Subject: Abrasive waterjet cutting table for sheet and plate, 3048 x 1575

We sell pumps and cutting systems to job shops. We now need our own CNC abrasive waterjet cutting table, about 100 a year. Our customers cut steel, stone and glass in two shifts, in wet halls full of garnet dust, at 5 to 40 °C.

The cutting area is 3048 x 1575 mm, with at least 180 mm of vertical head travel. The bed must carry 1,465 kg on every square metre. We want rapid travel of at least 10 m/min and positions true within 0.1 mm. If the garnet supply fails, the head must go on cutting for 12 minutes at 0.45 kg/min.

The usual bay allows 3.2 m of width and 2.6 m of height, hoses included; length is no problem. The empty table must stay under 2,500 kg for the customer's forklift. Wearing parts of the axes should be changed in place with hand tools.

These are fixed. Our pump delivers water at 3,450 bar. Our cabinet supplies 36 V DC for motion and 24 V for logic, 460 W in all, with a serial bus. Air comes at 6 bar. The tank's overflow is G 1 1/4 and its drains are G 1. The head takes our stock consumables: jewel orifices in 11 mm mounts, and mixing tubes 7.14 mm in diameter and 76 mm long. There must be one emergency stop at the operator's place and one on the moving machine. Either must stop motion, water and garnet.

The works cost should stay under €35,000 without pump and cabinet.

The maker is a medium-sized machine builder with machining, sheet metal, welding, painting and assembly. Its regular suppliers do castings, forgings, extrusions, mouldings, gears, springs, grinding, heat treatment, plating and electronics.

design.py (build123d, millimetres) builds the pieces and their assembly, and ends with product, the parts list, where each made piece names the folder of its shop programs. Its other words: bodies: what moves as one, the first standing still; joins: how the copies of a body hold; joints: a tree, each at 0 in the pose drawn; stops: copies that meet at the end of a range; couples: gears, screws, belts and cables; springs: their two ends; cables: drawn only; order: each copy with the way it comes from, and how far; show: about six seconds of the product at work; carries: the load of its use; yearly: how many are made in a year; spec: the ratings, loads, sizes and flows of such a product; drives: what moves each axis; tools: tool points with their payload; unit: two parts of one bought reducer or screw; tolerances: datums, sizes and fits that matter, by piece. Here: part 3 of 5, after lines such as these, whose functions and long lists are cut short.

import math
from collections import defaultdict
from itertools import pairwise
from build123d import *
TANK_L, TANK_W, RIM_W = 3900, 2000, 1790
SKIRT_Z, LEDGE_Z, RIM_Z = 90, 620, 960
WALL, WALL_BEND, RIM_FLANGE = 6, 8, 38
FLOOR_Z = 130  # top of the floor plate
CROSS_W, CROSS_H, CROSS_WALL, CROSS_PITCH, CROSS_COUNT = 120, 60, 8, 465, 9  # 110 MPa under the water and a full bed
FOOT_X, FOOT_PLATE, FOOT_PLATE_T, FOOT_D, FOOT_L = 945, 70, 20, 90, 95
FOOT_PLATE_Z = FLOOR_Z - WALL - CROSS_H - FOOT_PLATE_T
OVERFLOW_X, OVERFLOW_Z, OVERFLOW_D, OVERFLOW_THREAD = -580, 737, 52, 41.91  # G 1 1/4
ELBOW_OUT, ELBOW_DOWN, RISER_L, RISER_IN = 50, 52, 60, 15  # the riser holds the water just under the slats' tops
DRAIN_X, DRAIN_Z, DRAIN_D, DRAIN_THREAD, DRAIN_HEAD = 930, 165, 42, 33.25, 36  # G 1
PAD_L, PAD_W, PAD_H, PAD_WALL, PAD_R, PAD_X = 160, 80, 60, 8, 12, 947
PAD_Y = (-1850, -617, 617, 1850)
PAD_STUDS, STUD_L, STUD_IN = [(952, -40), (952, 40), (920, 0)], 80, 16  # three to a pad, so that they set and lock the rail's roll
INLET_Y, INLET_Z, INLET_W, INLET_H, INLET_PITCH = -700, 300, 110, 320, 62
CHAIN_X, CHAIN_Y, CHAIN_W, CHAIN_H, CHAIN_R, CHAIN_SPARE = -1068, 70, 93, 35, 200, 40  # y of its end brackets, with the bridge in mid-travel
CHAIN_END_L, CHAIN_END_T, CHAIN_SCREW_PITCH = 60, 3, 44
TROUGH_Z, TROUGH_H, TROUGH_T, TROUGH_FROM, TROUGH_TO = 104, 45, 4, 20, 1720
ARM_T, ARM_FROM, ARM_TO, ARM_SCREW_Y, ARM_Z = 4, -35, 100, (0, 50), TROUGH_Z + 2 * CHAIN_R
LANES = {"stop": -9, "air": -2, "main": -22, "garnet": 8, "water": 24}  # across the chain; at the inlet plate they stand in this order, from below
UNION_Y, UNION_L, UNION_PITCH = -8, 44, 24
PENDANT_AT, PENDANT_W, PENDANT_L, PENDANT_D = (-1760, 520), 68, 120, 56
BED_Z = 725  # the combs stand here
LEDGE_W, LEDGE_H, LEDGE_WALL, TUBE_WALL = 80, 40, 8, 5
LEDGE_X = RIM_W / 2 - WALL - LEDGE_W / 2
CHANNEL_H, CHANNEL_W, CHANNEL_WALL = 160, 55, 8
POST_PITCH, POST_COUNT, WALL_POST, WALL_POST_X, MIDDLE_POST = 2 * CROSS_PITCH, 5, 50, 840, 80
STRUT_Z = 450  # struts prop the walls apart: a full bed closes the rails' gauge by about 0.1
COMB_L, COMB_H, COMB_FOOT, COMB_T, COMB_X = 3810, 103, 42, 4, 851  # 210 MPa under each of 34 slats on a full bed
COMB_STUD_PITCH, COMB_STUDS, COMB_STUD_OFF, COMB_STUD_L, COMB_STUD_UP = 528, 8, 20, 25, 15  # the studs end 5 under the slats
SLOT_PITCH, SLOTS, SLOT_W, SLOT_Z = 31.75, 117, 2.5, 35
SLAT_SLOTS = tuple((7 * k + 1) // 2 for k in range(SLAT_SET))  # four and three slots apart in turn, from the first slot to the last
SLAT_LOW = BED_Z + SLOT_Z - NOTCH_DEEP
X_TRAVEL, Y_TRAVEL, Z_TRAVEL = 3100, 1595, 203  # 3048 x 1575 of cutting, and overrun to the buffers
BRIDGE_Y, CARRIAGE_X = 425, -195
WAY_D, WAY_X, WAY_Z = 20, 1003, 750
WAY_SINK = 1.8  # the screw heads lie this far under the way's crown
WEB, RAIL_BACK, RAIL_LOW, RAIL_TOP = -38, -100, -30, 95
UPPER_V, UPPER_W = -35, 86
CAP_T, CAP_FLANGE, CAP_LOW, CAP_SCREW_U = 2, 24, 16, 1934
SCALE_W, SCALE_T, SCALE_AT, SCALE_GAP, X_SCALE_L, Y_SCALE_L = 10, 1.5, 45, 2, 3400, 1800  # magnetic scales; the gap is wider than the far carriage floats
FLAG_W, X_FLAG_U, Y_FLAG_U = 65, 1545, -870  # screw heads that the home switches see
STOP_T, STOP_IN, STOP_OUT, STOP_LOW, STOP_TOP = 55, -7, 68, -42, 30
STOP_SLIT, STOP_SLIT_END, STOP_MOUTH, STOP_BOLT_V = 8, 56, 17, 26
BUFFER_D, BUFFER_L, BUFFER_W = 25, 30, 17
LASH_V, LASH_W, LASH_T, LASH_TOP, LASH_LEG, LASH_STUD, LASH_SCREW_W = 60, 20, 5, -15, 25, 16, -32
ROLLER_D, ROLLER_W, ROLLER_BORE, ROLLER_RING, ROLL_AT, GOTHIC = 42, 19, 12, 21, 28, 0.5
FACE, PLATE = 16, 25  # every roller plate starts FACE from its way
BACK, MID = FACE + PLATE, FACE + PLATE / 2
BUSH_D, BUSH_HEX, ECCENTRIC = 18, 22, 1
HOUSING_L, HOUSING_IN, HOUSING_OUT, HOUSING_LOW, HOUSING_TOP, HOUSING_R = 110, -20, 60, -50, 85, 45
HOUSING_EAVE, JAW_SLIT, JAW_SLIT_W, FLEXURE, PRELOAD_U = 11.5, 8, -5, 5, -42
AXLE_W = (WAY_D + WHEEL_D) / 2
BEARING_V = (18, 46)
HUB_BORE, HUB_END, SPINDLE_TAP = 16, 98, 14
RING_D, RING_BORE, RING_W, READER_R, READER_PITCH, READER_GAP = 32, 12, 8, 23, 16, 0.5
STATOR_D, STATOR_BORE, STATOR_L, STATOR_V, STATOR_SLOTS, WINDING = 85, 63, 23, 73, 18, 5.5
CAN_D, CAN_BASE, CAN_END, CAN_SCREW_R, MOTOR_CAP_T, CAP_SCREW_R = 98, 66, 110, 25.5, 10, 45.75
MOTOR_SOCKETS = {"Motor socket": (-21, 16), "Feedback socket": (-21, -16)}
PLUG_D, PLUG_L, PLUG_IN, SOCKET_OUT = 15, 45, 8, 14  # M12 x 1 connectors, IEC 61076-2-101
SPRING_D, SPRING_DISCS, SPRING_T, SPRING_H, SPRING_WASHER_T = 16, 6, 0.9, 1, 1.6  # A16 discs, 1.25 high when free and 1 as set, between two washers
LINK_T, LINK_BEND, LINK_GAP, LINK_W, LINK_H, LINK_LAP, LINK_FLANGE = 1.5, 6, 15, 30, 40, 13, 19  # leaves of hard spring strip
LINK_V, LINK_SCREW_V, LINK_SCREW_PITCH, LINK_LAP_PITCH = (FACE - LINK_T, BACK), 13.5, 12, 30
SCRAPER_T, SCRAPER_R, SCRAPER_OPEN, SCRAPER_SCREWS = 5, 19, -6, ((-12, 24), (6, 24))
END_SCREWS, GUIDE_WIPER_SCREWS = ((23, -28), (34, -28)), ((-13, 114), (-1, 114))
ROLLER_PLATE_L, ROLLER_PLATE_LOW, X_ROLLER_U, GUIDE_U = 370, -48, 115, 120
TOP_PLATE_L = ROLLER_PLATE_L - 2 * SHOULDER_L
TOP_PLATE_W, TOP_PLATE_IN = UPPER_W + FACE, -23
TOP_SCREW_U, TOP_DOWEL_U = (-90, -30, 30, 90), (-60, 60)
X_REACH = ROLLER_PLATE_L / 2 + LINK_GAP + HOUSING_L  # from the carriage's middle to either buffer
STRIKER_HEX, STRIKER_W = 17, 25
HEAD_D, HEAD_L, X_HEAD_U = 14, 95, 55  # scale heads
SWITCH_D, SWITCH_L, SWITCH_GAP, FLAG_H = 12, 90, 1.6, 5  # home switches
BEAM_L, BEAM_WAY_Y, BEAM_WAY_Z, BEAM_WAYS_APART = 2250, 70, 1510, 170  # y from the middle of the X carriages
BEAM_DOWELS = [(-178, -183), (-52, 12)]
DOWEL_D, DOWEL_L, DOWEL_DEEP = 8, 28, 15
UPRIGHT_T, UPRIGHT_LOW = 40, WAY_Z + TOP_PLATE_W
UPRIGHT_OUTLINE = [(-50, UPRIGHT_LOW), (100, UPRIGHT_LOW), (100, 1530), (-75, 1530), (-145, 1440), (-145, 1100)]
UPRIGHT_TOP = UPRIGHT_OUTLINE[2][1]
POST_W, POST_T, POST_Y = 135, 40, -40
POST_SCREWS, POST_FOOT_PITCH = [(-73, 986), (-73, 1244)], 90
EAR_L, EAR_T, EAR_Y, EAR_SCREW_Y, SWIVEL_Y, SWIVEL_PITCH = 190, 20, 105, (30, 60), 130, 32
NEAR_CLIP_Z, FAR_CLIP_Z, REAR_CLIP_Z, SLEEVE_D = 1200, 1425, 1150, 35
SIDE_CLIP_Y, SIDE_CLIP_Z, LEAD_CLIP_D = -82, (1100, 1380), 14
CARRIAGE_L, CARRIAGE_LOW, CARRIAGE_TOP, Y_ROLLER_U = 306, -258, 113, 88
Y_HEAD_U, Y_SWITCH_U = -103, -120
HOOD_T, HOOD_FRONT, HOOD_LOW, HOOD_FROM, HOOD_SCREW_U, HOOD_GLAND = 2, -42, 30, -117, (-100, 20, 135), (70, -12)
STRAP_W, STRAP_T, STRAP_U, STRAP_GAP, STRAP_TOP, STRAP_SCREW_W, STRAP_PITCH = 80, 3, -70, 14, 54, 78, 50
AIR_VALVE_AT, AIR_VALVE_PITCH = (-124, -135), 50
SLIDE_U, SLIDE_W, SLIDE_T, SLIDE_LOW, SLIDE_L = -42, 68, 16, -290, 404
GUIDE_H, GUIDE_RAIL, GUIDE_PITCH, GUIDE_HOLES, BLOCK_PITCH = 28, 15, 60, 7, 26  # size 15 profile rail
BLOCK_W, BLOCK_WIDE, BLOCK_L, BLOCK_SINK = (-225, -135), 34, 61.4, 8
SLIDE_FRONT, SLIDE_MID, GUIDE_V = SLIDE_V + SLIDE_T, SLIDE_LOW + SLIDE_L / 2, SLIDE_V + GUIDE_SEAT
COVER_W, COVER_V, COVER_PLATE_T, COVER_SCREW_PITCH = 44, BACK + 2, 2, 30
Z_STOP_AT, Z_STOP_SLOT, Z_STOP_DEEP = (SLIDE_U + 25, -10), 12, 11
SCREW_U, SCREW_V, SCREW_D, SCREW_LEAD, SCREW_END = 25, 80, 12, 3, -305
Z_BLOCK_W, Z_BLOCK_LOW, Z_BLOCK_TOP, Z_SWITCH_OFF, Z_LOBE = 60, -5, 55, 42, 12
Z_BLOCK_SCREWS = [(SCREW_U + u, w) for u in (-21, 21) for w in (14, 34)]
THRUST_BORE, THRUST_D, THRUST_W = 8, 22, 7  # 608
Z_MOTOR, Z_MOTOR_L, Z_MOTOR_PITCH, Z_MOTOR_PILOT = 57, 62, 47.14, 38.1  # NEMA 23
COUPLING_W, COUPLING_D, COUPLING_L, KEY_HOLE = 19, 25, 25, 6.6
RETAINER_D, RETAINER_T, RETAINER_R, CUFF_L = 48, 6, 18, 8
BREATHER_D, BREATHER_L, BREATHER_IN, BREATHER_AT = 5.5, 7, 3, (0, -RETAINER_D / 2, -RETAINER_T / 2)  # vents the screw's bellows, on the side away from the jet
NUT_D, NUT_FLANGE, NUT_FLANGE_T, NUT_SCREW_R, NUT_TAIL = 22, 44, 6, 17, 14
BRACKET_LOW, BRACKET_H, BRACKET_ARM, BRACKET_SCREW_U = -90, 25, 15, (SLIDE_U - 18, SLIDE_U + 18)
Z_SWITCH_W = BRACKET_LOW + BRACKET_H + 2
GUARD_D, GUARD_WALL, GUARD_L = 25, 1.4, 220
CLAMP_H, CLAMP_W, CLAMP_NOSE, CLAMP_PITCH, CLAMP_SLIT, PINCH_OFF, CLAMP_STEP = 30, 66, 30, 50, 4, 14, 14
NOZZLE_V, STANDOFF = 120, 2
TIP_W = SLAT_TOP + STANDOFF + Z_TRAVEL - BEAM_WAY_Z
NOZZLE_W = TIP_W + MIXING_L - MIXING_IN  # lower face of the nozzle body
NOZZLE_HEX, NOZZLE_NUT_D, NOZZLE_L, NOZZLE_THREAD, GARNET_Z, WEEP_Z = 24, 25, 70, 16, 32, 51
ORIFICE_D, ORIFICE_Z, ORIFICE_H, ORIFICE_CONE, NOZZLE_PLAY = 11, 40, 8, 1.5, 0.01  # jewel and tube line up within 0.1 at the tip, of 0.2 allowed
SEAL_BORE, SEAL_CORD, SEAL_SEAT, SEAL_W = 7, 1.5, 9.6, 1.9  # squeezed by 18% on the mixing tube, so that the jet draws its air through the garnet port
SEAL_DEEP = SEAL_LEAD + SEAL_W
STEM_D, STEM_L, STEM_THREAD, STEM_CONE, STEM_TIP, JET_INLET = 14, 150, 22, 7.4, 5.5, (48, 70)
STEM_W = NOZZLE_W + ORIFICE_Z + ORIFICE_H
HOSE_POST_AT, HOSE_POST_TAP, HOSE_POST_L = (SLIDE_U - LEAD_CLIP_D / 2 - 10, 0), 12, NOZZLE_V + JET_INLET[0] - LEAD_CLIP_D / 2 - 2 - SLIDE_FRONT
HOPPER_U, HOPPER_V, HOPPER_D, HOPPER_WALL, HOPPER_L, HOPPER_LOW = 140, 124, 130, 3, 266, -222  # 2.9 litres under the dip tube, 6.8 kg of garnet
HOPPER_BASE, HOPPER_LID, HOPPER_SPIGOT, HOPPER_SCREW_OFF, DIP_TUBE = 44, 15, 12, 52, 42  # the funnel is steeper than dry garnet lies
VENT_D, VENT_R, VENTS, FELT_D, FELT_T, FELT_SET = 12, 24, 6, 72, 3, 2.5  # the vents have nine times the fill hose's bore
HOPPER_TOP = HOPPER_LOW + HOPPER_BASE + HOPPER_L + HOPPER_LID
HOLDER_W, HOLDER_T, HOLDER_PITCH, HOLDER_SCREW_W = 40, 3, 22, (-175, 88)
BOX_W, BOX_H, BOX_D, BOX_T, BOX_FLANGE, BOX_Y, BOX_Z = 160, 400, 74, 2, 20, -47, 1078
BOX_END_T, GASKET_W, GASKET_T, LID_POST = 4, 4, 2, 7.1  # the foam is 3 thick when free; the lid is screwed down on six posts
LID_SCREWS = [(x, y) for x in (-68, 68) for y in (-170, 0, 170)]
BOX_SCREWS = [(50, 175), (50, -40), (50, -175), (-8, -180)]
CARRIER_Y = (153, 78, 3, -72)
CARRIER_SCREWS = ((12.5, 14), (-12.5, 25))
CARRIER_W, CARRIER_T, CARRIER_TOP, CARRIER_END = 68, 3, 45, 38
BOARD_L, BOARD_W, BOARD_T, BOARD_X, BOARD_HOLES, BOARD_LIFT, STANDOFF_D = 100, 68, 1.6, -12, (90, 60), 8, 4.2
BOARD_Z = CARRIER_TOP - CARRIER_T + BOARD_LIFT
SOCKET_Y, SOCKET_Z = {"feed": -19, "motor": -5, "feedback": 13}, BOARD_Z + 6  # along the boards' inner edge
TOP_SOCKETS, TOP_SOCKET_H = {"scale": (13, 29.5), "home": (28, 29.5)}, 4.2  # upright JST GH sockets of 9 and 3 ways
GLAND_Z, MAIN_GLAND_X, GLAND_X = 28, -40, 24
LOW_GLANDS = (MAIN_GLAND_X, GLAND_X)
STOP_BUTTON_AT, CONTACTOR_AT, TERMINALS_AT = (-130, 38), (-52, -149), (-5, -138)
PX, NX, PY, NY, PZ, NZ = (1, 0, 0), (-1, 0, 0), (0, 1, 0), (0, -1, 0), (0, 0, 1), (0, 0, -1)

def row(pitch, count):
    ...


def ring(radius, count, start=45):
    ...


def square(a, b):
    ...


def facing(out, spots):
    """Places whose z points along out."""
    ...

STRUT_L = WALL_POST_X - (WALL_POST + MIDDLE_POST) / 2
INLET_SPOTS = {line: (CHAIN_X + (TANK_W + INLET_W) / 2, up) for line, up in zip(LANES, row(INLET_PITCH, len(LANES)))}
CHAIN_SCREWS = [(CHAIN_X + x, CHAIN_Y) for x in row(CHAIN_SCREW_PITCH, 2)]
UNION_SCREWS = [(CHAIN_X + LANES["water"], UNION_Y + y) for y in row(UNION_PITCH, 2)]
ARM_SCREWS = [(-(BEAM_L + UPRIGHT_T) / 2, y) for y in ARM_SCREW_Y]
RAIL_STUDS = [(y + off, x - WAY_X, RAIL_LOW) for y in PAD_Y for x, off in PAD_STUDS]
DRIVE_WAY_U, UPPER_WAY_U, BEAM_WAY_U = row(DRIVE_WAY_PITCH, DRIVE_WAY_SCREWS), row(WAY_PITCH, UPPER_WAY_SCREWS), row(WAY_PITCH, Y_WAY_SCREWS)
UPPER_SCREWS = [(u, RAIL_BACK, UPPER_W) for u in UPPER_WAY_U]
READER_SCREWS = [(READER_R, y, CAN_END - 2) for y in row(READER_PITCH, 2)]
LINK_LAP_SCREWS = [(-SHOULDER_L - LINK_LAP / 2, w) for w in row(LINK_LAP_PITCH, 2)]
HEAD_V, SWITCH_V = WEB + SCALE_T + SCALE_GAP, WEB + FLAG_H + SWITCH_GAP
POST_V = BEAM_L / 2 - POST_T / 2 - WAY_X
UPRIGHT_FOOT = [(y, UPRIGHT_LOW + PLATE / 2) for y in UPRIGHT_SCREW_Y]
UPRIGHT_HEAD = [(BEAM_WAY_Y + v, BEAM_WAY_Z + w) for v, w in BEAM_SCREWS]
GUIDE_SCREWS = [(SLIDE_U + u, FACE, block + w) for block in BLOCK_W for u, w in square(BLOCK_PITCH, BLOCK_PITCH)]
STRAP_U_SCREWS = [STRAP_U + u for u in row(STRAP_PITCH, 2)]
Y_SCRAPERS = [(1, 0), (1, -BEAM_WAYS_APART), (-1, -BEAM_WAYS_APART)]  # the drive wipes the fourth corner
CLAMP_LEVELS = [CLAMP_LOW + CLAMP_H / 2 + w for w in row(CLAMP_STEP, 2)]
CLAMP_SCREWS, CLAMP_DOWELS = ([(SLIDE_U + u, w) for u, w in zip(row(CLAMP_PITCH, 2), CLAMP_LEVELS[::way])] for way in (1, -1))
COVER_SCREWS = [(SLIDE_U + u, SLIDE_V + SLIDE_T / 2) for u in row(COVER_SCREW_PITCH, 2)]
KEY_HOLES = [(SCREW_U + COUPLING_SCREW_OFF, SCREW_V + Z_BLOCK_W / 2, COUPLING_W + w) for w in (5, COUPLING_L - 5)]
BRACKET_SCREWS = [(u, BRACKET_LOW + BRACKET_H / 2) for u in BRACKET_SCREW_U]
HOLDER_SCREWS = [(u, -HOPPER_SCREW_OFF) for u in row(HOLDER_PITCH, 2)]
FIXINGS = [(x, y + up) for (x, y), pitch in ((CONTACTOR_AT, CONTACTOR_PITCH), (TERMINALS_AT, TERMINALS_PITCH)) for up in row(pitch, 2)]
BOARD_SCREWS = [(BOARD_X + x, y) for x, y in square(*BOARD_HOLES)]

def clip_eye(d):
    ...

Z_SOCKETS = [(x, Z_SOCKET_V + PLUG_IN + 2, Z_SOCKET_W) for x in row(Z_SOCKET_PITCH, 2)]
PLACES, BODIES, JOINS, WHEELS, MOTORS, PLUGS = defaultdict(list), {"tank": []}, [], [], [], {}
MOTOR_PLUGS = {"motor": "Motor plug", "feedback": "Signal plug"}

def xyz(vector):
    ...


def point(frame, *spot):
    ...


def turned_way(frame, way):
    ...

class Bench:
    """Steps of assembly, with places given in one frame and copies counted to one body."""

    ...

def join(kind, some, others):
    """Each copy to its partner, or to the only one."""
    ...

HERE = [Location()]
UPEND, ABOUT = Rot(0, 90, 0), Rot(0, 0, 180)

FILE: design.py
SIDES = {1: Location(), -1: ABOUT}
INLET, = facing(NY, [(-(TANK_W + INLET_W) / 2, INLET_Y, INLET_Z)])
BULKHEADS = {"stop": "Pendant socket", "air": "Air bulkhead", "main": "Power socket", "garnet": "Garnet bulkhead", "water": "Water bulkhead"}
PENDANT = Plane((-TANK_W / 2, *PENDANT_AT), x_dir=NY, z_dir=NX).location


def weld_tank(tank):
    floor = tank.fit("Floor", [Pos(0, 0, FLOOR_Z)])
    across, stations = row(CROSS_PITCH, CROSS_COUNT), row(POST_PITCH, POST_COUNT)
    members = tank.fit("Cross member", [Pos(0, y, FLOOR_Z - WALL - CROSS_H / 2) for y in across], (0, 0, -100))
    join("weld", members, floor)
    join("weld", tank.fit("Foot plate", [Pos(x, y, FOOT_PLATE_Z) for x in (-FOOT_X, FOOT_X) for y in across], (0, 0, -50)), members)
    middle = tank.fit("Middle post", [Pos(0, y, (FLOOR_Z + BED_Z - CHANNEL_H) / 2) * UPEND for y in across], (0, 0, 100))
    join("weld", middle, floor)
    channels, walls, ledges = [], [], []
    for way, turn in SIDES.items():
        side = tank.at(turn)
        channels += side.fit("Middle channel", facing(PX, [(0, 0, BED_Z - CHANNEL_H / 2)]), (0, 0, 300))
        join("weld", middle, channels[-1:])
        posts = side.fit("Wall post", [Pos(WALL_POST_X, y, (FLOOR_Z + BED_Z - LEDGE_H) / 2) * UPEND for y in stations], (0, 0, 700))
        struts = side.fit("Strut", [Pos((MIDDLE_POST + STRUT_L) / 2, y, STRUT_Z) for y in stations[1:-1]], (0, 100, 0))
        gussets = side.fit("Gusset", [Pos(0, y, 0) for y in stations], (200, 0, 0))
        ledges += side.fit("Comb ledge", [Pos(LEDGE_X, 0, BED_Z - LEDGE_H / 2) * Rot(0, 0, 90)], (0, 0, 200))
        walls += side.fit("Side wall", HERE, (300, 0, 0))
        pads = side.fit("Rail pad", [Pos(PAD_X, y, LEDGE_Z + PAD_H / 2) for y in PAD_Y], (200, 0, 0))
        for some, others in ((posts, floor), (struts, posts[1:]), (struts, middle[::2 * way][1:]), (gussets, posts), (posts, ledges[-1:]), (gussets + pads + floor + ledges[-1:], walls[-1:])):
            join("weld", some, others)
    join("weld", channels[:1], channels[1:])
    join("weld", tank.fit("Inlet plate", [INLET], (-100, 0, 0)) + tank.fit("Chain trough", HERE, (-100, 0, 0)), walls[1:])
    front = tank.fit("Front wall", [Pos(0, -TANK_L / 2, 0)], (0, -200, 0))
    rear = tank.fit("Rear wall", [ABOUT * Pos(0, -TANK_L / 2, 0)], (0, 200, 0))
    for end in (front, rear):
        join("weld", walls + floor + channels, end)
    overflow, drains = [(OVERFLOW_X, -TANK_L / 2, OVERFLOW_Z)], [(x, -TANK_L / 2, DRAIN_Z) for x in (-DRAIN_X, DRAIN_X)]
    join("weld", tank.drive("Overflow socket", NY, overflow, 60) + tank.drive("Drain socket", NY, drains, 60), front)

    combs = [Pos(x, 0, BED_Z) * Rot(0, 0, turn) for x, turn in ((COMB_X, 90), (-COMB_X, -90), (0, -90))]
    studs = [comb * Pos(u, COMB_STUD_OFF, 0) for comb in combs for u in row(COMB_STUD_PITCH, COMB_STUDS)]
    tank.fit("Comb stud", [stud * Pos(0, 0, COMB_STUD_UP) for stud in studs], (0, 0, 300))
    tank.fit("Comb", combs[2:], (0, 0, 300))
    for comb, inward in zip(combs, (-1, 1)):
        tank.fit("Comb", [comb], (0, 0, 40), (60 * inward, 0, 0), (0, 0, 250))
    tank.fit("Comb nut", [stud * Pos(0, 0, COMB_T) for stud in studs], (0, 0, 300))
    tank.fit("Overflow elbow", [Pos(0, -8, 0) * place for place in facing(NY, overflow)], (0, -60, 0))
    inner = Pos(OVERFLOW_X, 24 - TANK_L / 2, OVERFLOW_Z)
    tank.fit("Overflow elbow", [inner * facing(PY, [(0, 0, 0)])[0]], (0, 60, 0))
    tank.at(inner).drive("Overflow riser", PZ, [(0, ELBOW_OUT, ELBOW_DOWN - RISER_IN)], 200)
    tank.drive("Drain plug", NY, drains)
    for k, (x, y) in enumerate((x, y) for x in (-FOOT_X, FOOT_X) for y in across):
        foot = tank.aside(Pos(x, y, 0))
        foot.fit("Levelling foot", HERE)
        foot.drive("Foot nut", PZ, [(0, 0, FOOT_PLATE_Z - 10)], 70)
        tank.take(foot, f"foot {k + 1}", (0, 0, -110))
    inlet = tank.at(INLET)
    for line, piece in BULKHEADS.items():
        inlet.drive(piece, PZ, [(*INLET_SPOTS[line], 0)], 60)
    inlet.drive("Bulkhead nut", NZ, [(*spot, -WALL) for spot in INLET_SPOTS.values()], 40)


def add_rollers(bench, out, spots, way, bush="Roller bush", kind="Roller"):
    """Each roller turns on a stud that goes in from outside, through its bush in the plate."""
    places, back, ahead = facing(out, spots), Vector(out) * -80, Vector(out) * 80
    bench.fit(bush, [place * Pos(-ECCENTRIC * (bush != "Roller bush"), 0, 0) for place in places], back)
    bench.fit("Roller stud", places, ahead)
    for place in places:
        name = f"roller {sum(wheel[0].startswith('roller') for wheel in WHEELS) + 1}"
        tyre = bench.lay(kind + " tyre", place, body=name)
        bench.put(bench.lay(kind + " race", place) + tyre, back)
        WHEELS.append((name, bench.body, bench.frame * place, tyre[0], way))
    bench.fit("Roller nut", [place * Pos(0, 0, -ROLLER_W / 2) * Rot(180, 0, 0) for place in places], back)


def add_scraper(bench, piece, end, half, screws, level=0):
    """On that end of a body which is 2 x half long."""
    scraper = bench.aside(Pos(end * (half + SCRAPER_T / 2), 0, level))
    plate = scraper.fit(piece, HERE)
    join("glue", scraper.fit("Way wiper", [UPEND], (20, 0, 0)), plate)
    bench.take(scraper, plate[0].lower(), (end * 30, 0, 0))
    bench.drive("Scraper screw", (end, 0, 0), [(end * (half + SCRAPER_T), v, level + w) for v, w in screws])

def add_traction_drive(carriage, name, end, half, way):
    """The unit stands off that end of a plate, which is 2 x half long."""
    unit = carriage.aside(Pos(end * (half + LINK_GAP + HOUSING_L / 2), 0, 0))
    unit.fit("Drive housing", HERE)
    add_rollers(unit, PY, [(0, 0, -ROLL_AT)], way)
    axle, wheel, up = unit.at(facing(PY, [(0, 0, AXLE_W)])[0]), name + " wheel", (0, 0, 130)

    shaft = axle.aside(body=wheel)
    spindle = shaft.fit("Spindle", HERE)
    WHEELS.append((wheel, carriage.body, shaft.frame, spindle[0], way))
    for v in BEARING_V:
        if v != BEARING_V[0]:
            shaft.fit("Bearing spacer", HERE, up)
        inner = shaft.lay("Spindle bearing inner", Pos(0, 0, v))
        shaft.put(inner + shaft.lay("Spindle bearing outer", Pos(0, 0, v), body=carriage.body), up)
        join("press", inner, spindle)
    shaft.fit("Key", HERE, (30, 0, 0))
    axle.take(shaft, name + " spindle", up)

    can = axle.fit("Motor can", HERE, up)
    axle.drive("Can screw", PZ, [(*spot, CAN_BASE) for spot in ring(CAN_SCREW_R, 4)], 80)
    stator = axle.lay("Stator", Pos(0, 0, STATOR_V))
    axle.put(stator + axle.lay("Winding", Pos(0, 0, STATOR_V)), up)
    join("glue", stator, can)
    hub = axle.aside(body=wheel)
    seat = hub.fit("Rotor hub", HERE)
    join("glue", hub.fit("Rotor", [Pos(0, 0, STATOR_V - 2)], up), seat)
    axle.take(hub, name + " rotor", up)
    for piece, v in (("Encoder ring", 0), ("Spindle washer", RING_W), ("Spindle screw", RING_W + 3)):
        axle.drive(piece, PZ, [(0, 0, HUB_END + v)], body=wheel)

    cap, top = axle.aside(), CAN_END + MOTOR_CAP_T
    cap.fit("Motor cap", HERE)
    cap.fit("Ring reader", HERE, (0, 0, -30))
    cap.drive("Reader screw", NZ, [(x, y, z - 7) for x, y, z in READER_SCREWS])
    for piece, spot in MOTOR_SOCKETS.items():
        cap.drive(piece, PZ, [(*spot, top)])
    axle.take(cap, name + " cap", up)
    axle.drive("Cap screw", PZ, [(*spot, top) for spot in ring(CAP_SCREW_R, 4)])

    # 6 discs pressed by 0.25 each give 980 N; the jaw's lever makes that 1770 N on the way, good for 210 N of thrust.
    bolt = unit.aside(facing(NZ, [(PRELOAD_U, MID, HOUSING_LOW)])[0])
    bolt.fit("Preload bolt", [Pos(0, 0, SPRING_DISCS * SPRING_H + 2 * SPRING_WASHER_T)])
    bolt.fit("Spring washer", [Pos(0, 0, SPRING_DISCS * SPRING_H + SPRING_WASHER_T)], (0, 0, -90))
    bolt.fit("Disc springs", [Pos(0, 0, SPRING_WASHER_T)], (0, 0, -90))
    bolt.fit("Spring washer", HERE, (0, 0, -90))
    unit.take(bolt, name + " preload", (0, 0, -90))
    for side in (-1, 1):
        add_scraper(unit, "Way scraper", side, HOUSING_L / 2, SCRAPER_SCREWS)
    for v in LINK_V:
        leaf = Bench(carriage.body, carriage.frame * Pos(end * half, v, LINK_W) * Rot(0, 90 - 90 * end, 0), unit.steps)
        leaf.fit("Drive link", HERE, (-40, 0, 0))
        leaf.drive("Link screw", NX, [(LINK_GAP - LINK_T, LINK_SCREW_V, w) for w in row(LINK_SCREW_PITCH, 2)], 70)
    carriage.take(unit, name + " drive", (end * 80, 0, 0))
    for out, v in ((NY, FACE - LINK_T), (PY, BACK + LINK_T)):
        carriage.drive("Link screw", out, [(end * (half + u), v, LINK_W + w) for u, w in LINK_LAP_SCREWS])
    return axle.frame


def add_plug(bench, piece, out, spot):
    """On a socket that ends at spot. Gives the place where the lead leaves it."""
    bench.drive(piece, out, [spot], 20)
    return bench.frame * facing(out, [spot])[0] * Pos(0, 0, PLUG_L - PLUG_IN)


def add_sensors(plate, axis, motor, head, switch):
    """These go in from outside, with the carriage on its way."""
    for use, piece, nut, (u, w), tip, length in (("scale", "Scale head", "Head nut", head, HEAD_V, HEAD_L), ("home", "Home switch", "Switch nut", switch, SWITCH_V, SWITCH_L)):
        plate.drive(piece, PY, [(u, tip, w)], 85)
        plate.drive(nut, PY, [(u, BACK, w)], 25)
        PLUGS[axis, use] = add_plug(plate, "Signal plug", PY, (u, tip + length, w))
    cap = Bench(plate.body, motor, plate.steps)
    for (use, piece), spot in zip(MOTOR_PLUGS.items(), MOTOR_SOCKETS.values()):
        PLUGS[axis, use] = add_plug(cap, piece, PZ, (*spot, CAN_END + MOTOR_CAP_T + SOCKET_OUT))
    MOTORS.append(cap)


def add_stop(bench, u, inward, way, lashing=False):
    """A block on the way whose buffer ends at u."""
    stop = bench.aside(Pos(u - inward * (BUFFER_L + STOP_T / 2), 0, 0))
    block = stop.fit("Stop block", HERE)
    stop.drive("Buffer", (inward, 0, 0), [(inward * STOP_T / 2, MID, BUFFER_W)])
    stop.drive("Stop bolt", NZ, [(0, STOP_BOLT_V, STOP_LOW)], 80)
    if lashing:
        ear = stop.at(Pos(inward * STOP_T / 2, LASH_V, 0) * SIDES[inward])
        ear.fit("Lashing ear", [Pos(0, 0, LASH_TOP) * Rot(-90, 0, 0)], (30, 0, 0))
        ear.drive("Bracket screw", PX, [(LASH_T, 0, LASH_SCREW_W)])
        ear.drive("Lashing bolt", NZ, [(LASH_STUD, 0, LASH_TOP - LASH_T)], 60)
        ear.drive("Lashing nut", PZ, [(LASH_STUD, 0, LASH_TOP)])
    bench.take(stop, block[0].lower(), (-inward * 160, 0, 0))
    join("clamp", block, [way])


def way_frame(side, y):
    return Pos(side * WAY_X, y, WAY_Z) * Rot(0, 0, -90 * side)


def add_x_axis(tank, side, name):
    """One rail with its carriage. side is also the end of the carriage, in u, that faces the front.
    The near rail alone guides the bridge sideways. On the far one, and on the upper way, its rollers float."""
    rail = tank.aside(way_frame(side, 0))
    body = rail.fit("Rail", HERE)
    way, = rail.fit("Drive way", HERE, (0, 40, 0))
    rail.drive("Way screw", PY, [(u, WAY_D / 2 - WAY_SINK, 0) for u in DRIVE_WAY_U])
    upper, = rail.fit("Upper way", [Pos(0, UPPER_V, UPPER_W)], (0, 80, 0))
    rail.drive("Upper way screw", NY, UPPER_SCREWS, 90)
    join("glue", rail.fit("X scale", [Pos(0, WEB, SCALE_AT)], (0, 70, 0)), body)
    rail.drive("Home flag", PY, [(side * X_FLAG_U, WEB, FLAG_W)], 70)
    rail.fit("Rail stud", [Pos(u, v, w + STUD_IN) for u, v, w in RAIL_STUDS], (0, 0, -100))
    rail.drive("Jam nut", NZ, RAIL_STUDS, 80)
    seat = LEDGE_Z + PAD_H - WAY_Z
    rail.fit("Rail nut", [Pos(u, v, seat) for u, v, _ in RAIL_STUDS], (0, 0, -40))
    tank.take(rail, name + " rail", (0, 0, 300))
    ends = tank.at(way_frame(side, 0))
    ends.fit("Rail nut", facing(NZ, [(u, v, seat - PAD_WALL) for u, v, _ in RAIL_STUDS]), (0, 0, -25), (0, 150, 0))

    carriage = tank.aside(way_frame(side, BRIDGE_Y), "bridge")
    carriage.fit("Roller plate", HERE)
    for w, bush in ((ROLL_AT, "Roller bush"), (-ROLL_AT, "Eccentric bush")):
        add_rollers(carriage, PY, [(u, 0, w) for u in (-X_ROLLER_U, X_ROLLER_U)], way, bush, "Roller" if side > 0 else "Floating")
    add_scraper(carriage, "Carriage scraper", -side, ROLLER_PLATE_L / 2, END_SCREWS)
    carriage.drive("Striker", (-side, 0, 0), [(-side * TOP_PLATE_L / 2, MID, STRIKER_W)], 60)
    motor = add_traction_drive(carriage, name, side, ROLLER_PLATE_L / 2, way)
    carriage.drive("Plate dowel", PZ, [(u, MID, TOP_PLATE_W - 12) for u in TOP_DOWEL_U])
    top = carriage.aside()
    top.fit("Top plate", HERE)
    if side > 0:
        add_rollers(top, PZ, [(u, UPPER_V + ROLL_AT, UPPER_W) for u in (-GUIDE_U, GUIDE_U)], upper, "Eccentric bush", "Floating")
        for end in (-1, 1):
            top.fit("Guide wiper", [Pos(end * (TOP_PLATE_L + SCRAPER_T) / 2, 0, 0)], (end * 30, 0, 0))
            top.drive("Scraper screw", (end, 0, 0), [(end * (TOP_PLATE_L / 2 + SCRAPER_T), *spot) for spot in GUIDE_WIPER_SCREWS])
    Bench("bridge", Location(), top.steps).fit("Beam post", [Pos(side * (WAY_X + POST_V), BRIDGE_Y, 0)], (0, 0, 60))
    top.drive("Foot screw", NZ, [(side * u, POST_V, TOP_PLATE_W) for u in (0, POST_FOOT_PITCH)], 60)
    carriage.take(top, name + " top plate", (0, 0, 80))
    carriage.drive("Top plate screw", PZ, [(u, MID, TOP_PLATE_W + PLATE - 9) for u in TOP_SCREW_U], 60)
    tank.take(carriage, name + " carriage", (0, TANK_L / 2 - BRIDGE_Y + X_REACH + 50, 0))
    add_sensors(tank.at(way_frame(side, BRIDGE_Y), "bridge"), name, motor, (X_HEAD_U, SCALE_AT), (0, FLAG_W))

    for end, cap in ((1, "Rail cap"), (-1, "Mirrored rail cap")):
        ends.fit(cap, HERE, (end * 60, 0, 0))
        ends.drive("Rail cap screw", PY, [(end * CAP_SCREW_U, UPPER_V + WAY_D / 2 + CAP_T, UPPER_W)], 60)
    for end in (side, -side):
        add_stop(ends, end * (X_TRAVEL / 2 + X_REACH), -end, way, end == side)


def add_clip(bench, piece):
    bench.fit(piece, HERE, (0, 0, 60))
    bench.drive("Box screw", PZ, [(0, 0, 2)], 60)


def add_z_axis(carriage):
    slide = carriage.aside(body="slide")
    slide.fit("Z slide", HERE)
    slide.drive("Guide rail", NY, [(SLIDE_U, GUIDE_V, SLIDE_MID)])
    slide.drive("Guide rail screw", NY, [(SLIDE_U, GUIDE_V - GUIDE_RAIL + 5.3, SLIDE_MID + w) for w in row(GUIDE_PITCH, GUIDE_HOLES)])
    for w in BLOCK_W[::-1]:
        slide.fit("Guide block", facing(NY, [(SLIDE_U, GUIDE_V, w)]), (0, 0, SLIDE_LOW - w - 50), body="carriage")
    slide.fit("Guide bellows", HERE, (0, 0, -60))
    slide.fit("Cover plate", HERE, (0, 0, -30))
    slide.drive("Scraper screw", NZ, [(*spot, SLIDE_LOW - COVER_PLATE_T) for spot in COVER_SCREWS])
    join("press", slide.drive("Clamp dowel", PY, [(u, SLIDE_FRONT - 8, w) for u, w in CLAMP_DOWELS]), ["Z slide-1"])
    carriage.take(slide, "z slide", (0, 80, 0))
    carriage.drive("Guide block screw", NY, [(u, v + BLOCK_SINK, w) for u, v, w in GUIDE_SCREWS], 80)
    carriage.drive("Z stop screw", PY, [(Z_STOP_AT[0], SLIDE_FRONT, Z_STOP_AT[1])], 70, "slide")

    drive = carriage.aside()
    axis = drive.at(Pos(SCREW_U, SCREW_V, 0))
    screw, nut = axis.lay("Lead screw", body="screw"), axis.lay("Lead nut", Pos(0, 0, BRACKET_LOW), body="slide")
    axis.put(screw + nut)
    drive.fit("Nut bracket", HERE, (0, 0, 140), body="slide")
    axis.drive("Nut screw", NZ, [(*spot, BRACKET_LOW - NUT_FLANGE_T) for spot in ring(NUT_SCREW_R, 4)], 230, "slide")
    foot = BRACKET_LOW - NUT_FLANGE_T - GUARD_L
    guard = axis.fit("Screw guard", [Pos(0, 0, foot)], (0, 0, -240), body="slide")
    join("glue", guard, nut)
    join("glue", axis.drive("Guard plug", NZ, [(0, 0, foot)], body="slide"), guard)
    axis.fit("Bellows", [Pos(0, 0, BRACKET_LOW + BRACKET_H)], (0, 0, 120))
    block = drive.aside()
    block.fit("Z block", HERE)
    bore = block.at(Pos(SCREW_U, SCREW_V, Z_BLOCK_LOW))
    for w in (THRUST_W, 0):
        bore.put(bore.lay("Thrust bearing inner", Pos(0, 0, w), body="screw") + bore.lay("Thrust bearing outer", Pos(0, 0, w)), (0, 0, -40))
    bore.fit("Bearing retainer", HERE, (0, 0, -30))
    bore.drive("Retainer screw", NZ, [(*spot, -RETAINER_T) for spot in ring(RETAINER_R, 4)])
    bore.drive("Breather", NY, [BREATHER_AT], 20)
    drive.take(block, "z block", (0, 0, 100))
    axis.drive("Thrust nut", PZ, [(0, 0, Z_BLOCK_LOW + 2 * THRUST_W)], 70, "screw")
    coupling = axis.drive("Coupling", PZ, [(0, 0, COUPLING_W)], 70, "screw")
    join("press", drive.drive("Key hole plug", PY, KEY_HOLES[:1]), ["Z block-1"])
    axis.drive("Home switch", PZ, [(0, Z_SWITCH_OFF, Z_SWITCH_W)], 140)
    axis.drive("Switch nut", PZ, [(0, Z_SWITCH_OFF, Z_BLOCK_LOW + Z_LOBE)], 70)
    shaft = axis.lay("Z motor shaft", Pos(0, 0, Z_BLOCK_TOP), body="screw")
    axis.put(axis.lay("Z motor", Pos(0, 0, Z_BLOCK_TOP)) + shaft, (0, 0, 50))
    join("clamp", screw + shaft, coupling)
    axis.drive("Z motor screw", PZ, [(*spot, Z_BLOCK_TOP + 5) for spot in square(Z_MOTOR_PITCH, Z_MOTOR_PITCH)], 80)
    carriage.take(drive, "z drive", (0, 120, 0))
    carriage.drive("Z block screw", PY, [(u, SCREW_V + Z_BLOCK_W / 2, w) for u, w in Z_BLOCK_SCREWS], 100)
    join("press", carriage.drive("Key hole plug", PY, KEY_HOLES[1:]), ["Z block-1"])
    PLUGS["Z", "home"] = add_plug(carriage, "Signal plug", PZ, (SCREW_U, SCREW_V + Z_SWITCH_OFF, Z_SWITCH_W + SWITCH_L))
    for (use, piece), (u, v, w) in zip(MOTOR_PLUGS.items(), Z_SOCKETS):
        PLUGS["Z", use] = add_plug(carriage, piece, PY, (SCREW_U + u, SCREW_V + v, Z_BLOCK_TOP + w))
    carriage.drive("Slide screw", PY, [(u, SLIDE_FRONT + BRACKET_ARM, w) for u, w in BRACKET_SCREWS], 80, "slide")

    head = carriage.aside(Pos(SLIDE_U, NOZZLE_V, 0), "slide")
    nozzle = [Pos(0, 0, NOZZLE_W) * Rot(0, 0, 90)]  # the garnet port faces the rear
    head.fit("Nozzle body", nozzle)
    head.fit("Chamber liner", nozzle, (0, 0, 60))
    head.drive("Orifice", PZ, [(0, 0, NOZZLE_W + ORIFICE_Z)])
    stem = head.drive("Nozzle stem", PZ, [(0, 0, STEM_W)])
    join("clamp", head.fit("Nozzle clamp", [Pos(0, -NOZZLE_V, 0)], (0, 0, 100)), stem)
    head.drive("Pinch screw", PX, [(CLAMP_NOSE / 2, PINCH_OFF, w) for w in CLAMP_LEVELS])
    head.drive("Jet valve", PZ, [(0, 0, STEM_W + STEM_L)])
    head.fit("Mixing tube seal", [Pos(0, 0, NOZZLE_W + SEAL_DEEP - SEAL_W / 2)], (0, 0, -20))
    mixing = head.fit("Mixing tube", [Pos(0, 0, TIP_W)], (0, 0, -40))
    head.fit("Nozzle nut", [Pos(0, 0, NOZZLE_W)], (0, 0, -90))
    join("press", head.fit("Splash cup", [Pos(0, 0, TIP_W)], (0, 0, -50)), mixing)
    head.drive("Garnet barb", PY, [(0, 10, NOZZLE_W + GARNET_Z)])
    carriage.take(head, "cutting head", (0, 100, 0))
    carriage.drive("Slide screw", PY, [(u, SLIDE_FRONT + BRACKET_ARM, w) for u, w in CLAMP_SCREWS], 80, "slide")
    carriage.drive("Hose post", PY, [(HOSE_POST_AT[0], SLIDE_FRONT, HOSE_POST_AT[1])], body="slide")
    add_clip(Bench("slide", HEAD_CLIP, carriage.steps), "Lead clip")

    carriage.fit("Hopper holder", [Pos(HOPPER_U, 0, 0)], (0, 80, 0))
    carriage.drive("Bracket screw", PY, [(HOPPER_U, BACK + HOLDER_T, w) for w in HOLDER_SCREW_W], 80)
    hopper = carriage.aside(Pos(HOPPER_U, HOPPER_V, HOPPER_LOW))
    base = hopper.fit("Hopper base", HERE)
    glass = hopper.drive("Hopper tube", PZ, [(0, 0, HOPPER_BASE)])
    join("glue", base, glass)
    lid = hopper.aside(Pos(0, 0, HOPPER_BASE + HOPPER_L))
    lid.fit("Hopper lid", HERE)
    lid.fit("Lid seal", [Pos(0, 0, -HOPPER_SPIGOT / 2)], (0, 0, -20))
    lid.drive("Vent felt", PZ, [(0, 0, HOPPER_LID)])
    lid.drive("Fill barb", PZ, [(0, 0, HOPPER_LID + FELT_SET)], 60)
    hopper.take(lid, "hopper lid", (0, 0, 60))
    hopper.fit("Garnet gate", HERE, (0, 0, -30))
    carriage.take(hopper, "hopper", (0, 150, 0))
    for out, w in ((NZ, HOPPER_LOW - HOLDER_T), (PZ, HOPPER_TOP + HOLDER_T)):
        carriage.drive("Bracket screw", out, [(HOPPER_U + u, HOPPER_V + v, w) for u, v in HOLDER_SCREWS])


BEAM = Pos(0, BRIDGE_Y + BEAM_WAY_Y, BEAM_WAY_Z)
CARRIAGE = Pos(CARRIAGE_X, 0, 0) * BEAM
HEAD_CLIP = CARRIAGE * Plane((HOSE_POST_AT[0], SLIDE_FRONT + HOSE_POST_L, HOSE_POST_AT[1]), x_dir=PZ, z_dir=PY).location


def add_y_axis(tank):
    beam = tank.aside(BEAM, "bridge")
    body = beam.fit("Beam", HERE)
    levels = (0, -BEAM_WAYS_APART)
    top, low = beam.fit("Beam way", [Pos(0, 0, w) for w in levels], (0, 40, 0))
    beam.drive("Way screw", PY, [(u, WAY_D / 2 - WAY_SINK, w) for w in levels for u in BEAM_WAY_U])
    join("glue", beam.fit("Y scale", [Pos(Y_HEAD_U - SLIDE_U, WEB, -SCALE_AT)], (0, 70, 0)), body)
    beam.drive("Home flag", PY, [(Y_FLAG_U, WEB, -FLAG_W)], 70)

    carriage = Bench("carriage", CARRIAGE)
    carriage.fit("Carriage plate", HERE)
    add_rollers(carriage, PY, [(u, 0, ROLL_AT) for u in (-Y_ROLLER_U, Y_ROLLER_U)], top)
    add_rollers(carriage, PY, [(u, 0, -BEAM_WAYS_APART - ROLL_AT) for u in (-Y_ROLLER_U, Y_ROLLER_U)], low, "Eccentric bush")
    carriage.drive("Air valves", PY, [(AIR_VALVE_AT[0], BACK, AIR_VALVE_AT[1])], 60)
    carriage.drive("Air valve screw", PY, [(AIR_VALVE_AT[0], BACK + 14, AIR_VALVE_AT[1] + w) for w in row(AIR_VALVE_PITCH, 2)], 60)
    add_z_axis(carriage)
    for end, level in Y_SCRAPERS:
        add_scraper(carriage, "Carriage scraper", end, CARRIAGE_L / 2, END_SCREWS, level)
    motor = add_traction_drive(carriage, "Y", -1, CARRIAGE_L / 2, top)
    carriage.fit("Hose strap", HERE, (0, -100, 0))
    carriage.drive("Bracket screw", NZ, [(u, MID, CARRIAGE_LOW - STRAP_T) for u in STRAP_U_SCREWS])
    carriage.drive("Bracket screw", NY, [(u, FACE - STRAP_T, STRAP_SCREW_W) for u in STRAP_U_SCREWS], 240)
    hood = carriage.aside()
    hood.fit("Hood", HERE)
    hood.drive("Conduit gland", PZ, [(*HOOD_GLAND, CARRIAGE_TOP + HOOD_T)])
    hood.drive("Gland nut", NZ, [(*HOOD_GLAND, CARRIAGE_TOP)], 100)
    carriage.take(hood, "hood", (0, 0, 120))
    carriage.drive("Bracket screw", PZ, [(u, MID, CARRIAGE_TOP + HOOD_T) for u in HOOD_SCREW_U], 60)
    beam.take(carriage, "Y carriage", (-BEAM_L / 2 - CARRIAGE_X - CARRIAGE_L, 0, 0))
    add_sensors(Bench("carriage", CARRIAGE, beam.steps), "Y", motor, (Y_HEAD_U, -SCALE_AT), (Y_SWITCH_U, -FLAG_W))
    add_stop(beam, -SLIDE_U - Y_TRAVEL / 2 - CARRIAGE_L / 2 - LINK_GAP - HOUSING_L, 1, top)
    add_stop(beam, -SLIDE_U + Y_TRAVEL / 2 + CARRIAGE_L / 2, -1, top)
    for side in (1, -1):
        join("press", beam.drive("Upright dowel", (side, 0, 0), [(side * (BEAM_L - DOWEL_L) / 2, *spot) for spot in BEAM_DOWELS]), body)
    tank.take(beam, "beam", (0, 0, 500))

    for side, name in ((1, "Near upright"), (-1, "Far upright")):
        end, out = tank.at(Pos(side * BEAM_L / 2, BRIDGE_Y, 0), "bridge"), (side, 0, 0)
        end.fit(name, HERE, (side * 120, 0, 0))
        end.drive("Upright screw", out, [(side * UPRIGHT_T, *spot) for spot in UPRIGHT_FOOT + UPRIGHT_HEAD], 80)
        end.drive("Upright screw", (-side, 0, 0), [(-side * POST_T, *spot) for spot in POST_SCREWS], 80)


BOX = facing(PX, [(BEAM_L / 2 + UPRIGHT_T, BRIDGE_Y + BOX_Y, BOX_Z)])[0]
EAR = Pos((BEAM_L + UPRIGHT_T) / 2, BRIDGE_Y, UPRIGHT_TOP)
NEAR_CLIP, FAR_CLIP = (Plane((side * (BEAM_L + UPRIGHT_T) / 2, BRIDGE_Y + UPRIGHT_OUTLINE[-1][0], z), x_dir=along, z_dir=NY).location
                       for side, z, along in ((1, NEAR_CLIP_Z, (-0.25, 0, 1)), (-1, FAR_CLIP_Z, (1, 0, 1))))
REAR_CLIP = Plane(((BEAM_L + UPRIGHT_T) / 2, BRIDGE_Y + UPRIGHT_OUTLINE[1][0], REAR_CLIP_Z), x_dir=NZ, z_dir=PY).location
SIDE_CLIPS = [Plane((-BEAM_L / 2 - UPRIGHT_T, BRIDGE_Y + SIDE_CLIP_Y, z), x_dir=PZ, z_dir=NX).location for z in SIDE_CLIP_Z]


def add_electrics(bridge):
    box, x, y = bridge.aside(BOX), BOX_W / 2, BOX_H / 2
    shell = box.fit("Drive box", HERE)
    for side, piece in ((-1, "Box bottom"), (1, "Box top")):
        join("weld", box.fit(piece, facing(NY, [(0, side * (y - BOX_END_T / 2), 0)]), (0, side * 30, 0)), shell)
    for side in (-1, 1):
        join("press", box.fit("Lid post", [Pos(*spot, BOX_D - BOX_T) for spot in LID_SCREWS if spot[0] * side > 0], (0, 0, -6), (-side * 30, 0, 0), (0, 0, 30)), shell)
    for side, glands in ((-1, LOW_GLANDS), (1, [GLAND_X])):
        box.drive("Conduit gland", (0, side, 0), [(gland, side * y, GLAND_Z) for gland in glands])
        for gland in glands:
            box.fit("Gland nut", facing((0, -side, 0), [(gland, side * (y - BOX_END_T), GLAND_Z)]), (0, -side * 20, 0), (-gland - 1, 0, 0), (0, 0, 70))
    box.drive("Stop button", PX, [(x, *STOP_BUTTON_AT)])
    box.fit("Stop contacts", facing(PX, [(x, *STOP_BUTTON_AT)]), (-30, 0, 0), (0, 0, 70))
    join("press", box.fit("Standoff", [Pos(*spot, 0) for spot in FIXINGS], (0, 0, -30)), shell)
    box.fit("Contactor", [Pos(*CONTACTOR_AT, BOARD_LIFT)], (0, 0, 2), (18, 0, 0), (0, 0, 90))
    box.drive("Terminals", PZ, [(*TERMINALS_AT, BOARD_LIFT)], 90)
    box.drive("Fixing screw", PZ, [(*spot, BOARD_LIFT + 6) for spot in FIXINGS], 90)
    bridge.take(box, "drive box", (100, 0, 0))
    box = bridge.at(BOX)
    box.drive("Box screw", PZ, [(*spot, BOX_T) for spot in BOX_SCREWS], 100)
    for k, level in enumerate(CARRIER_Y):
        servo = box.aside(Pos(0, level, 0))
        carrier = servo.fit("Board carrier", HERE)
        join("press", servo.fit("Standoff", [Pos(*spot, CARRIER_TOP - CARRIER_T) for spot in BOARD_SCREWS], (0, 0, -50)), carrier)
        join("press", servo.drive("Clinch nut", PX, [(BOX_T + CARRIER_T - x, *spot) for spot in CARRIER_SCREWS], 8), carrier)
        servo.drive("Servo board", PZ, [(BOARD_X, 0, BOARD_Z)])
        servo.drive("Board screw", PZ, [(*spot, BOARD_Z + BOARD_T) for spot in BOARD_SCREWS])
        box.take(servo, f"servo {k + 1}", (BOX_FLANGE, 0, 0), (0, 0, 90))
        box.drive("Carrier screw", NX, [(-x, level + up, z) for up, z in CARRIER_SCREWS])
    join("glue", box.drive("Lid gasket", PZ, [(0, 0, BOX_D)]), shell)
    box.drive("Box lid", PZ, [(0, 0, BOX_D + GASKET_T)])
    box.drive("Lid screw", PZ, [(*spot, BOX_D + GASKET_T + BOX_T) for spot in LID_SCREWS])

    ear = bridge.at(EAR)
    ear.fit("Swivel ear", HERE, (0, 0, 40))
    ear.drive("Ear screw", PZ, [(0, along, EAR_T - 7) for along in EAR_SCREW_Y])
    ear.drive("Swivel", PZ, [(0, SWIVEL_Y, EAR_T)])
    ear.drive("Swivel screw", NZ, [(0, SWIVEL_Y + along, 0) for along in row(SWIVEL_PITCH, 2)], 50)
    for place in (NEAR_CLIP, FAR_CLIP, REAR_CLIP, *SIDE_CLIPS):
        add_clip(bridge.at(place), "Hose clip")


def add_supply(tank):
    """The energy chain's two ends, the joint from hose to tube, and the stop pendant."""
    arm = tank.aside(Pos(0, BRIDGE_Y, 0), "bridge")
    arm.fit("Chain arm", HERE)
    arm.fit("Water union", [Pos(CHAIN_X + LANES["water"], UNION_Y, ARM_Z)], (0, 0, 40))
    arm.drive("Box screw", NZ, [(*spot, ARM_Z - ARM_T) for spot in UNION_SCREWS])
    for bench, z in ((tank, TROUGH_Z), (arm, ARM_Z)):
        bench.drive("Chain end", PZ, [(CHAIN_X, CHAIN_Y, z)], 60)
        bench.drive("Link screw", PZ, [(*spot, z + CHAIN_END_T) for spot in CHAIN_SCREWS], 60)
    tank.take(arm, "chain arm", (-200, 0, 0))
    tank.at(Pos(0, BRIDGE_Y, 0), "bridge").drive("Box screw", NZ, [(*spot, UPRIGHT_LOW - ARM_T) for spot in ARM_SCREWS], 30)
    pendant = tank.at(PENDANT)
    case = pendant.lay("Stop pendant")
    pendant.put(case + pendant.lay("Pendant button", Pos(0, PENDANT_L / 4, PENDANT_D)), (0, 0, 100))
    join("magnet", case, ["Side wall-2"])


MACHINE = Bench("tank")
weld_tank(MACHINE)
SLATS = MACHINE.fit("Slat", [Pos(0, row(SLOT_PITCH, SLOTS)[k], SLAT_LOW) for k in SLAT_SLOTS], (0, 0, 90))
for comb in range(3):
    join("rests", SLATS, [f"Comb-{comb + 1}"])
add_x_axis(MACHINE, 1, "X1")
add_x_axis(MACHINE, -1, "X2")
add_y_axis(MACHINE)
add_electrics(MACHINE.at(body="bridge"))
add_supply(MACHINE)


# ---- Cables and hoses ----

VALVE_D, FEED_D, MAIN_D, STOP_D, WIRE_D, PIGTAIL_D, GARNET_D, GARNET_TUBE_D, AIR_D, TIE_D = 4, 5, 14, 6, 2.5, 1.5, 12, 6, 4, 48
WATER_D, WHIP_D = 14, 9.53  # a hose wound with steel wire, which bends to a radius of 175, and cold-worked stainless tube of 3/8 inch; both for 4140 bar
WHIP_BEND = 50  # the tube's middle line, on a mandrel of 1 3/4 inch radius or more
GREY, PALE, BLACK, WHITE, SLEEVE = "grey rubber", "#b4b1b0 rubber", "black rubber", "#d9d6cf plastic", "#77746f fabric"
LEADS = {"motor": (5, GREY), "feedback": (5, GREY), "scale": (4, PALE), "home": (3.5, BLACK)}  # each is screened, and has a plug at both ends
CABLES = []


def seen(frame, *spots):
    return [point(frame, *spot) for spot in spots]


def run(body, d, spots, radius=None):
    """Straight from spot to spot, with corners of that radius, or of a little over three diameters."""
    spots = [Vector(spot) for spot in spots]
    ways = [(b - a).normalized() for a, b in pairwise(spots)]
    line = [(spots[0], ways[0])]
    for spot, before, after in zip(spots[1:], ways, ways[1:]):
        reach = (radius or 3.25 * d) * math.tan(math.radians(before.get_angle(after) / 2))
        line += [(spot - before * reach, before), (spot + after * reach, after)]
    line.append((spots[-1], ways[-1]))
    return [[body, xyz(spot), xyz(way)] for k, (spot, way) in enumerate(line) if not k or (spot - line[k - 1][0]).length > 1.5]


def curve(body, spots):
    """A smooth line through all spots but the first and the last, which only aim it."""
    spots = [Vector(spot) for spot in spots]
    return [[body, xyz(b), xyz(((b - a).normalized() + (c - b).normalized()).normalized())] for a, b, c in zip(spots, spots[1:], spots[2:])]


def held(body, frame, spot, way):
    return [[body, point(frame, *spot), xyz(Vector(turned_way(frame, way)).normalized())]]


def back(line):
    return [[body, spot, xyz(-Vector(way))] for body, spot, way in line[::-1]]


def beside(line, off):
    return [[body, xyz(Vector(spot) + Vector(off)), way] for body, spot, way in line]


def cable(d, finish, *lines):
    CABLES.append({"d": d, "finish": finish, "through": [stop for line in lines for stop in line]})


def upright_plane(*spots):
    """Spots (x, z) in the plane of the tall arch, just in front of the bridge."""
    return [(x, point(NEAR_CLIP, 0, *clip_eye(SLEEVE_D))[1], z) for x, z in spots]


def gland_spot(second, use):
    """Where a lead lies in a gland that two axes share."""
    across, up = {"motor": (2.5, -8), "feedback": (6.5, -4.6), "scale": (7, 2), "home": (2.5, 6.5)}[use]
    return across * (1 - 2 * second), up

def to_socket(x, z, axis, use):
    """In the drive box: along under the carriers, then up and round into a board's keyed socket."""
    level, out = dict(zip(("Z", "Y", "X2", "X1"), CARRIER_Y))[axis], BOX_W / 2 - 7
    if use in SOCKET_Y:
        y = level + SOCKET_Y[use]
        return seen(BOX, (x, y, z), (out, y, z), (out, y, SOCKET_Z), (BOARD_X + BOARD_L / 2, y, SOCKET_Z))
    end, y = BOARD_X + TOP_SOCKETS[use][0], level + TOP_SOCKETS[use][1]
    return seen(BOX, (x, y, z), (out, y, z), (out, y, WIRE_Z), (end, y, WIRE_Z), (end, y, BOARD_Z + BOARD_T + TOP_SOCKET_H))


def through_gland(end, axis, use, clear=50):
    """From outside the box's upper (1) or lower (-1) gland to a socket."""
    across, up = gland_spot(axis in ("X2", "Y"), use)
    x, z = GLAND_X + across, GLAND_Z + up
    return seen(BOX, (x, end * (BOX_H / 2 + clear), z)) + to_socket(x, z, axis, use)


def from_plug(axis, use, out=25):
    return seen(PLUGS[axis, use], (0, 0, 0), (0, 0, out))


# All supply comes by the energy chain, up the far upright and over the tall arch, which stands on the steel water tube.
# The low arch is 2 m long and leans back, so that it spans the whole Y travel; its far end moves with the carriage.
# The spare length of the leads hangs in tied loops at both ends of the tall arch.
WIRE_Z = BOX_D - 5
RISER_X, RISER_Y, _ = point(SIDE_CLIPS[0], 0, *clip_eye(SLEEVE_D))
FAR_LOOP = run("bridge", MAIN_D, [(RISER_X, RISER_Y, 900), (RISER_X, RISER_Y, 1545), (RISER_X - 85, RISER_Y, 1545), (-1390, RISER_Y - 10, 1310), *upright_plane((-1365, 1281), (-1328, 1309))], WHIP_BEND)[:-1]
TALL_ARCH = [
    *curve("bridge", upright_plane((-1365, 1281), (-1290, 1338), (-1164, 1444))),
    *held("bridge", FAR_CLIP, (0, *clip_eye(SLEEVE_D)), PX),
    *curve("bridge", upright_plane((-1164, 1444), (-987, 1655), (-748, 1840), (-448, 2015), (-195, 2145), (180, 2232), (490, 2155), (773, 1928), (935, 1680), (1028, 1415), (1118, 1193))),
    *held("bridge", NEAR_CLIP, (0, *clip_eye(SLEEVE_D)), NX),
    *curve("bridge", upright_plane((1118, 1193), (1145, 975), (1190, 780), (1230, 680)))]
LOW_ARCH = [
    *held("carriage", CARRIAGE, (-75, 240, 200), (-0.15, 0.72, 0.66)),
    *held("carriage", CARRIAGE, (270, 755, 498), (0.82, 0.57, 0)),
    *held("bridge", EAR, (-152, 185, 120), (0.75, -0.53, -0.36))]
REAR_RUN = [stop for along in (-50, 50) for stop in held("bridge", REAR_CLIP, (along, *clip_eye(SLEEVE_D)), PX)]
DROP = curve("bridge", upright_plane((1190, 780), (1226, 650), (1226, 510), (1206, 348), (1235, 110), (1245, 0)))
for sleeve in (FAR_LOOP[:2], FAR_LOOP[4:6], TALL_ARCH, LOW_ARCH, REAR_RUN, DROP):
    cable(SLEEVE_D, SLEEVE, sleeve)
for body, spot, way in (TALL_ARCH[0], TALL_ARCH[8], DROP[2]):
    cable(TIE_D, WHITE, *[beside([[body, spot, way]], Vector(way) * along) for along in (-12, 12)])
STRANDS = dict(zip(("main", "motor", "feedback", "garnet", "scale", "home", "water", "air", "stop"), ring(10, 9)))


def chain(lane, tail=0):
    """Along the trough, round the loop, and back to the arm."""
    x, low, end = CHAIN_X + lane, TROUGH_Z + CHAIN_H / 2, CHAIN_Y + CHAIN_END_L / 2
    loop = end + BRIDGE_Y / 2 + X_TRAVEL / 4 + CHAIN_SPARE
    spots = [((x, end - tail, low), PY), ((x, loop, low), PY), ((x, loop + CHAIN_R, low + CHAIN_R), PZ), ((x, loop, low + 2 * CHAIN_R), NY)]
    return [["tank", list(spot), list(way)] for spot, way in spots] + [["bridge", [x, BRIDGE_Y + end, low + 2 * CHAIN_R], list(NY)]]


def from_inlet(line):
    return held("tank", INLET, (*INLET_SPOTS[line], -32), NZ) + chain(LANES[line], CHAIN_END_L + 30)


def over_bridge(line):
    return beside(FAR_LOOP + TALL_ARCH, STRANDS[line])


def from_arm(line):
    """From the chain's moving end to the near end of the tall arch."""
    x, z, (across, along) = CHAIN_X + LANES[line], ARM_Z + CHAIN_H / 2, STRANDS[line]
    rise = [(RISER_X + across, RISER_Y + along, z + up) for up in (120, 240)]
    return run("bridge", MAIN_D, [(x, BRIDGE_Y + UNION_Y - UNION_L / 2, z), (x, BRIDGE_Y - 125, z), *rise], WHIP_BEND) + over_bridge(line)


def wire_x_axis():
    for use, (d, finish) in LEADS.items():
        cable(d, finish, run("bridge", d, from_plug("X1", use, 25 if use in MOTOR_PLUGS else 60) + through_gland(-1, "X1", use, 75)))
        start, (across, along) = from_plug("X2", use), STRANDS[use]
        clear = [] if use in MOTOR_PLUGS else [(start[1][0], RISER_Y - 20, start[1][2])]
        rise = [(RISER_X + across, RISER_Y + along, z) for z in (UPRIGHT_LOW - 15, UPRIGHT_LOW + 20)]
        loop = beside(run("bridge", d, upright_plane((1205, 740), (1215, 710))), STRANDS[use])[0][1], *upright_plane((1235, 670))
        cable(d, finish, run("bridge", d, start + clear + rise), over_bridge(use), run("bridge", d, [*loop, *through_gland(-1, "X2", use, 200)]))


def wire_motors():
    """Under each cap: the phases from one socket, the Hall sensors and the ring reader from the other."""
    coil, level = STATOR_BORE / 2 + 1.3, STATOR_V + STATOR_L + 4
    for motor in MOTORS:
        for x, y in MOTOR_SOCKETS.values():
            cable(PIGTAIL_D, BLACK, run(motor.body, PIGTAIL_D, seen(motor.frame, (x, y, CAN_END), (x, y, level), Vector(x, y).normalized() * coil + (0, 0, level))))
        x, y = MOTOR_SOCKETS["Feedback socket"]
        spots = [(x, y, CAN_END), *[(*spot, level + 3) for spot in ((x, y), (0, -27), (READER_R, -24), (READER_R, -READER_PITCH / 2 - 4))]]
        cable(PIGTAIL_D, GREY, run(motor.body, PIGTAIL_D, seen(motor.frame, *spots)))


WATER_IN = (SLIDE_U, NOZZLE_V + JET_INLET[0], STEM_W + STEM_L + JET_INLET[1])
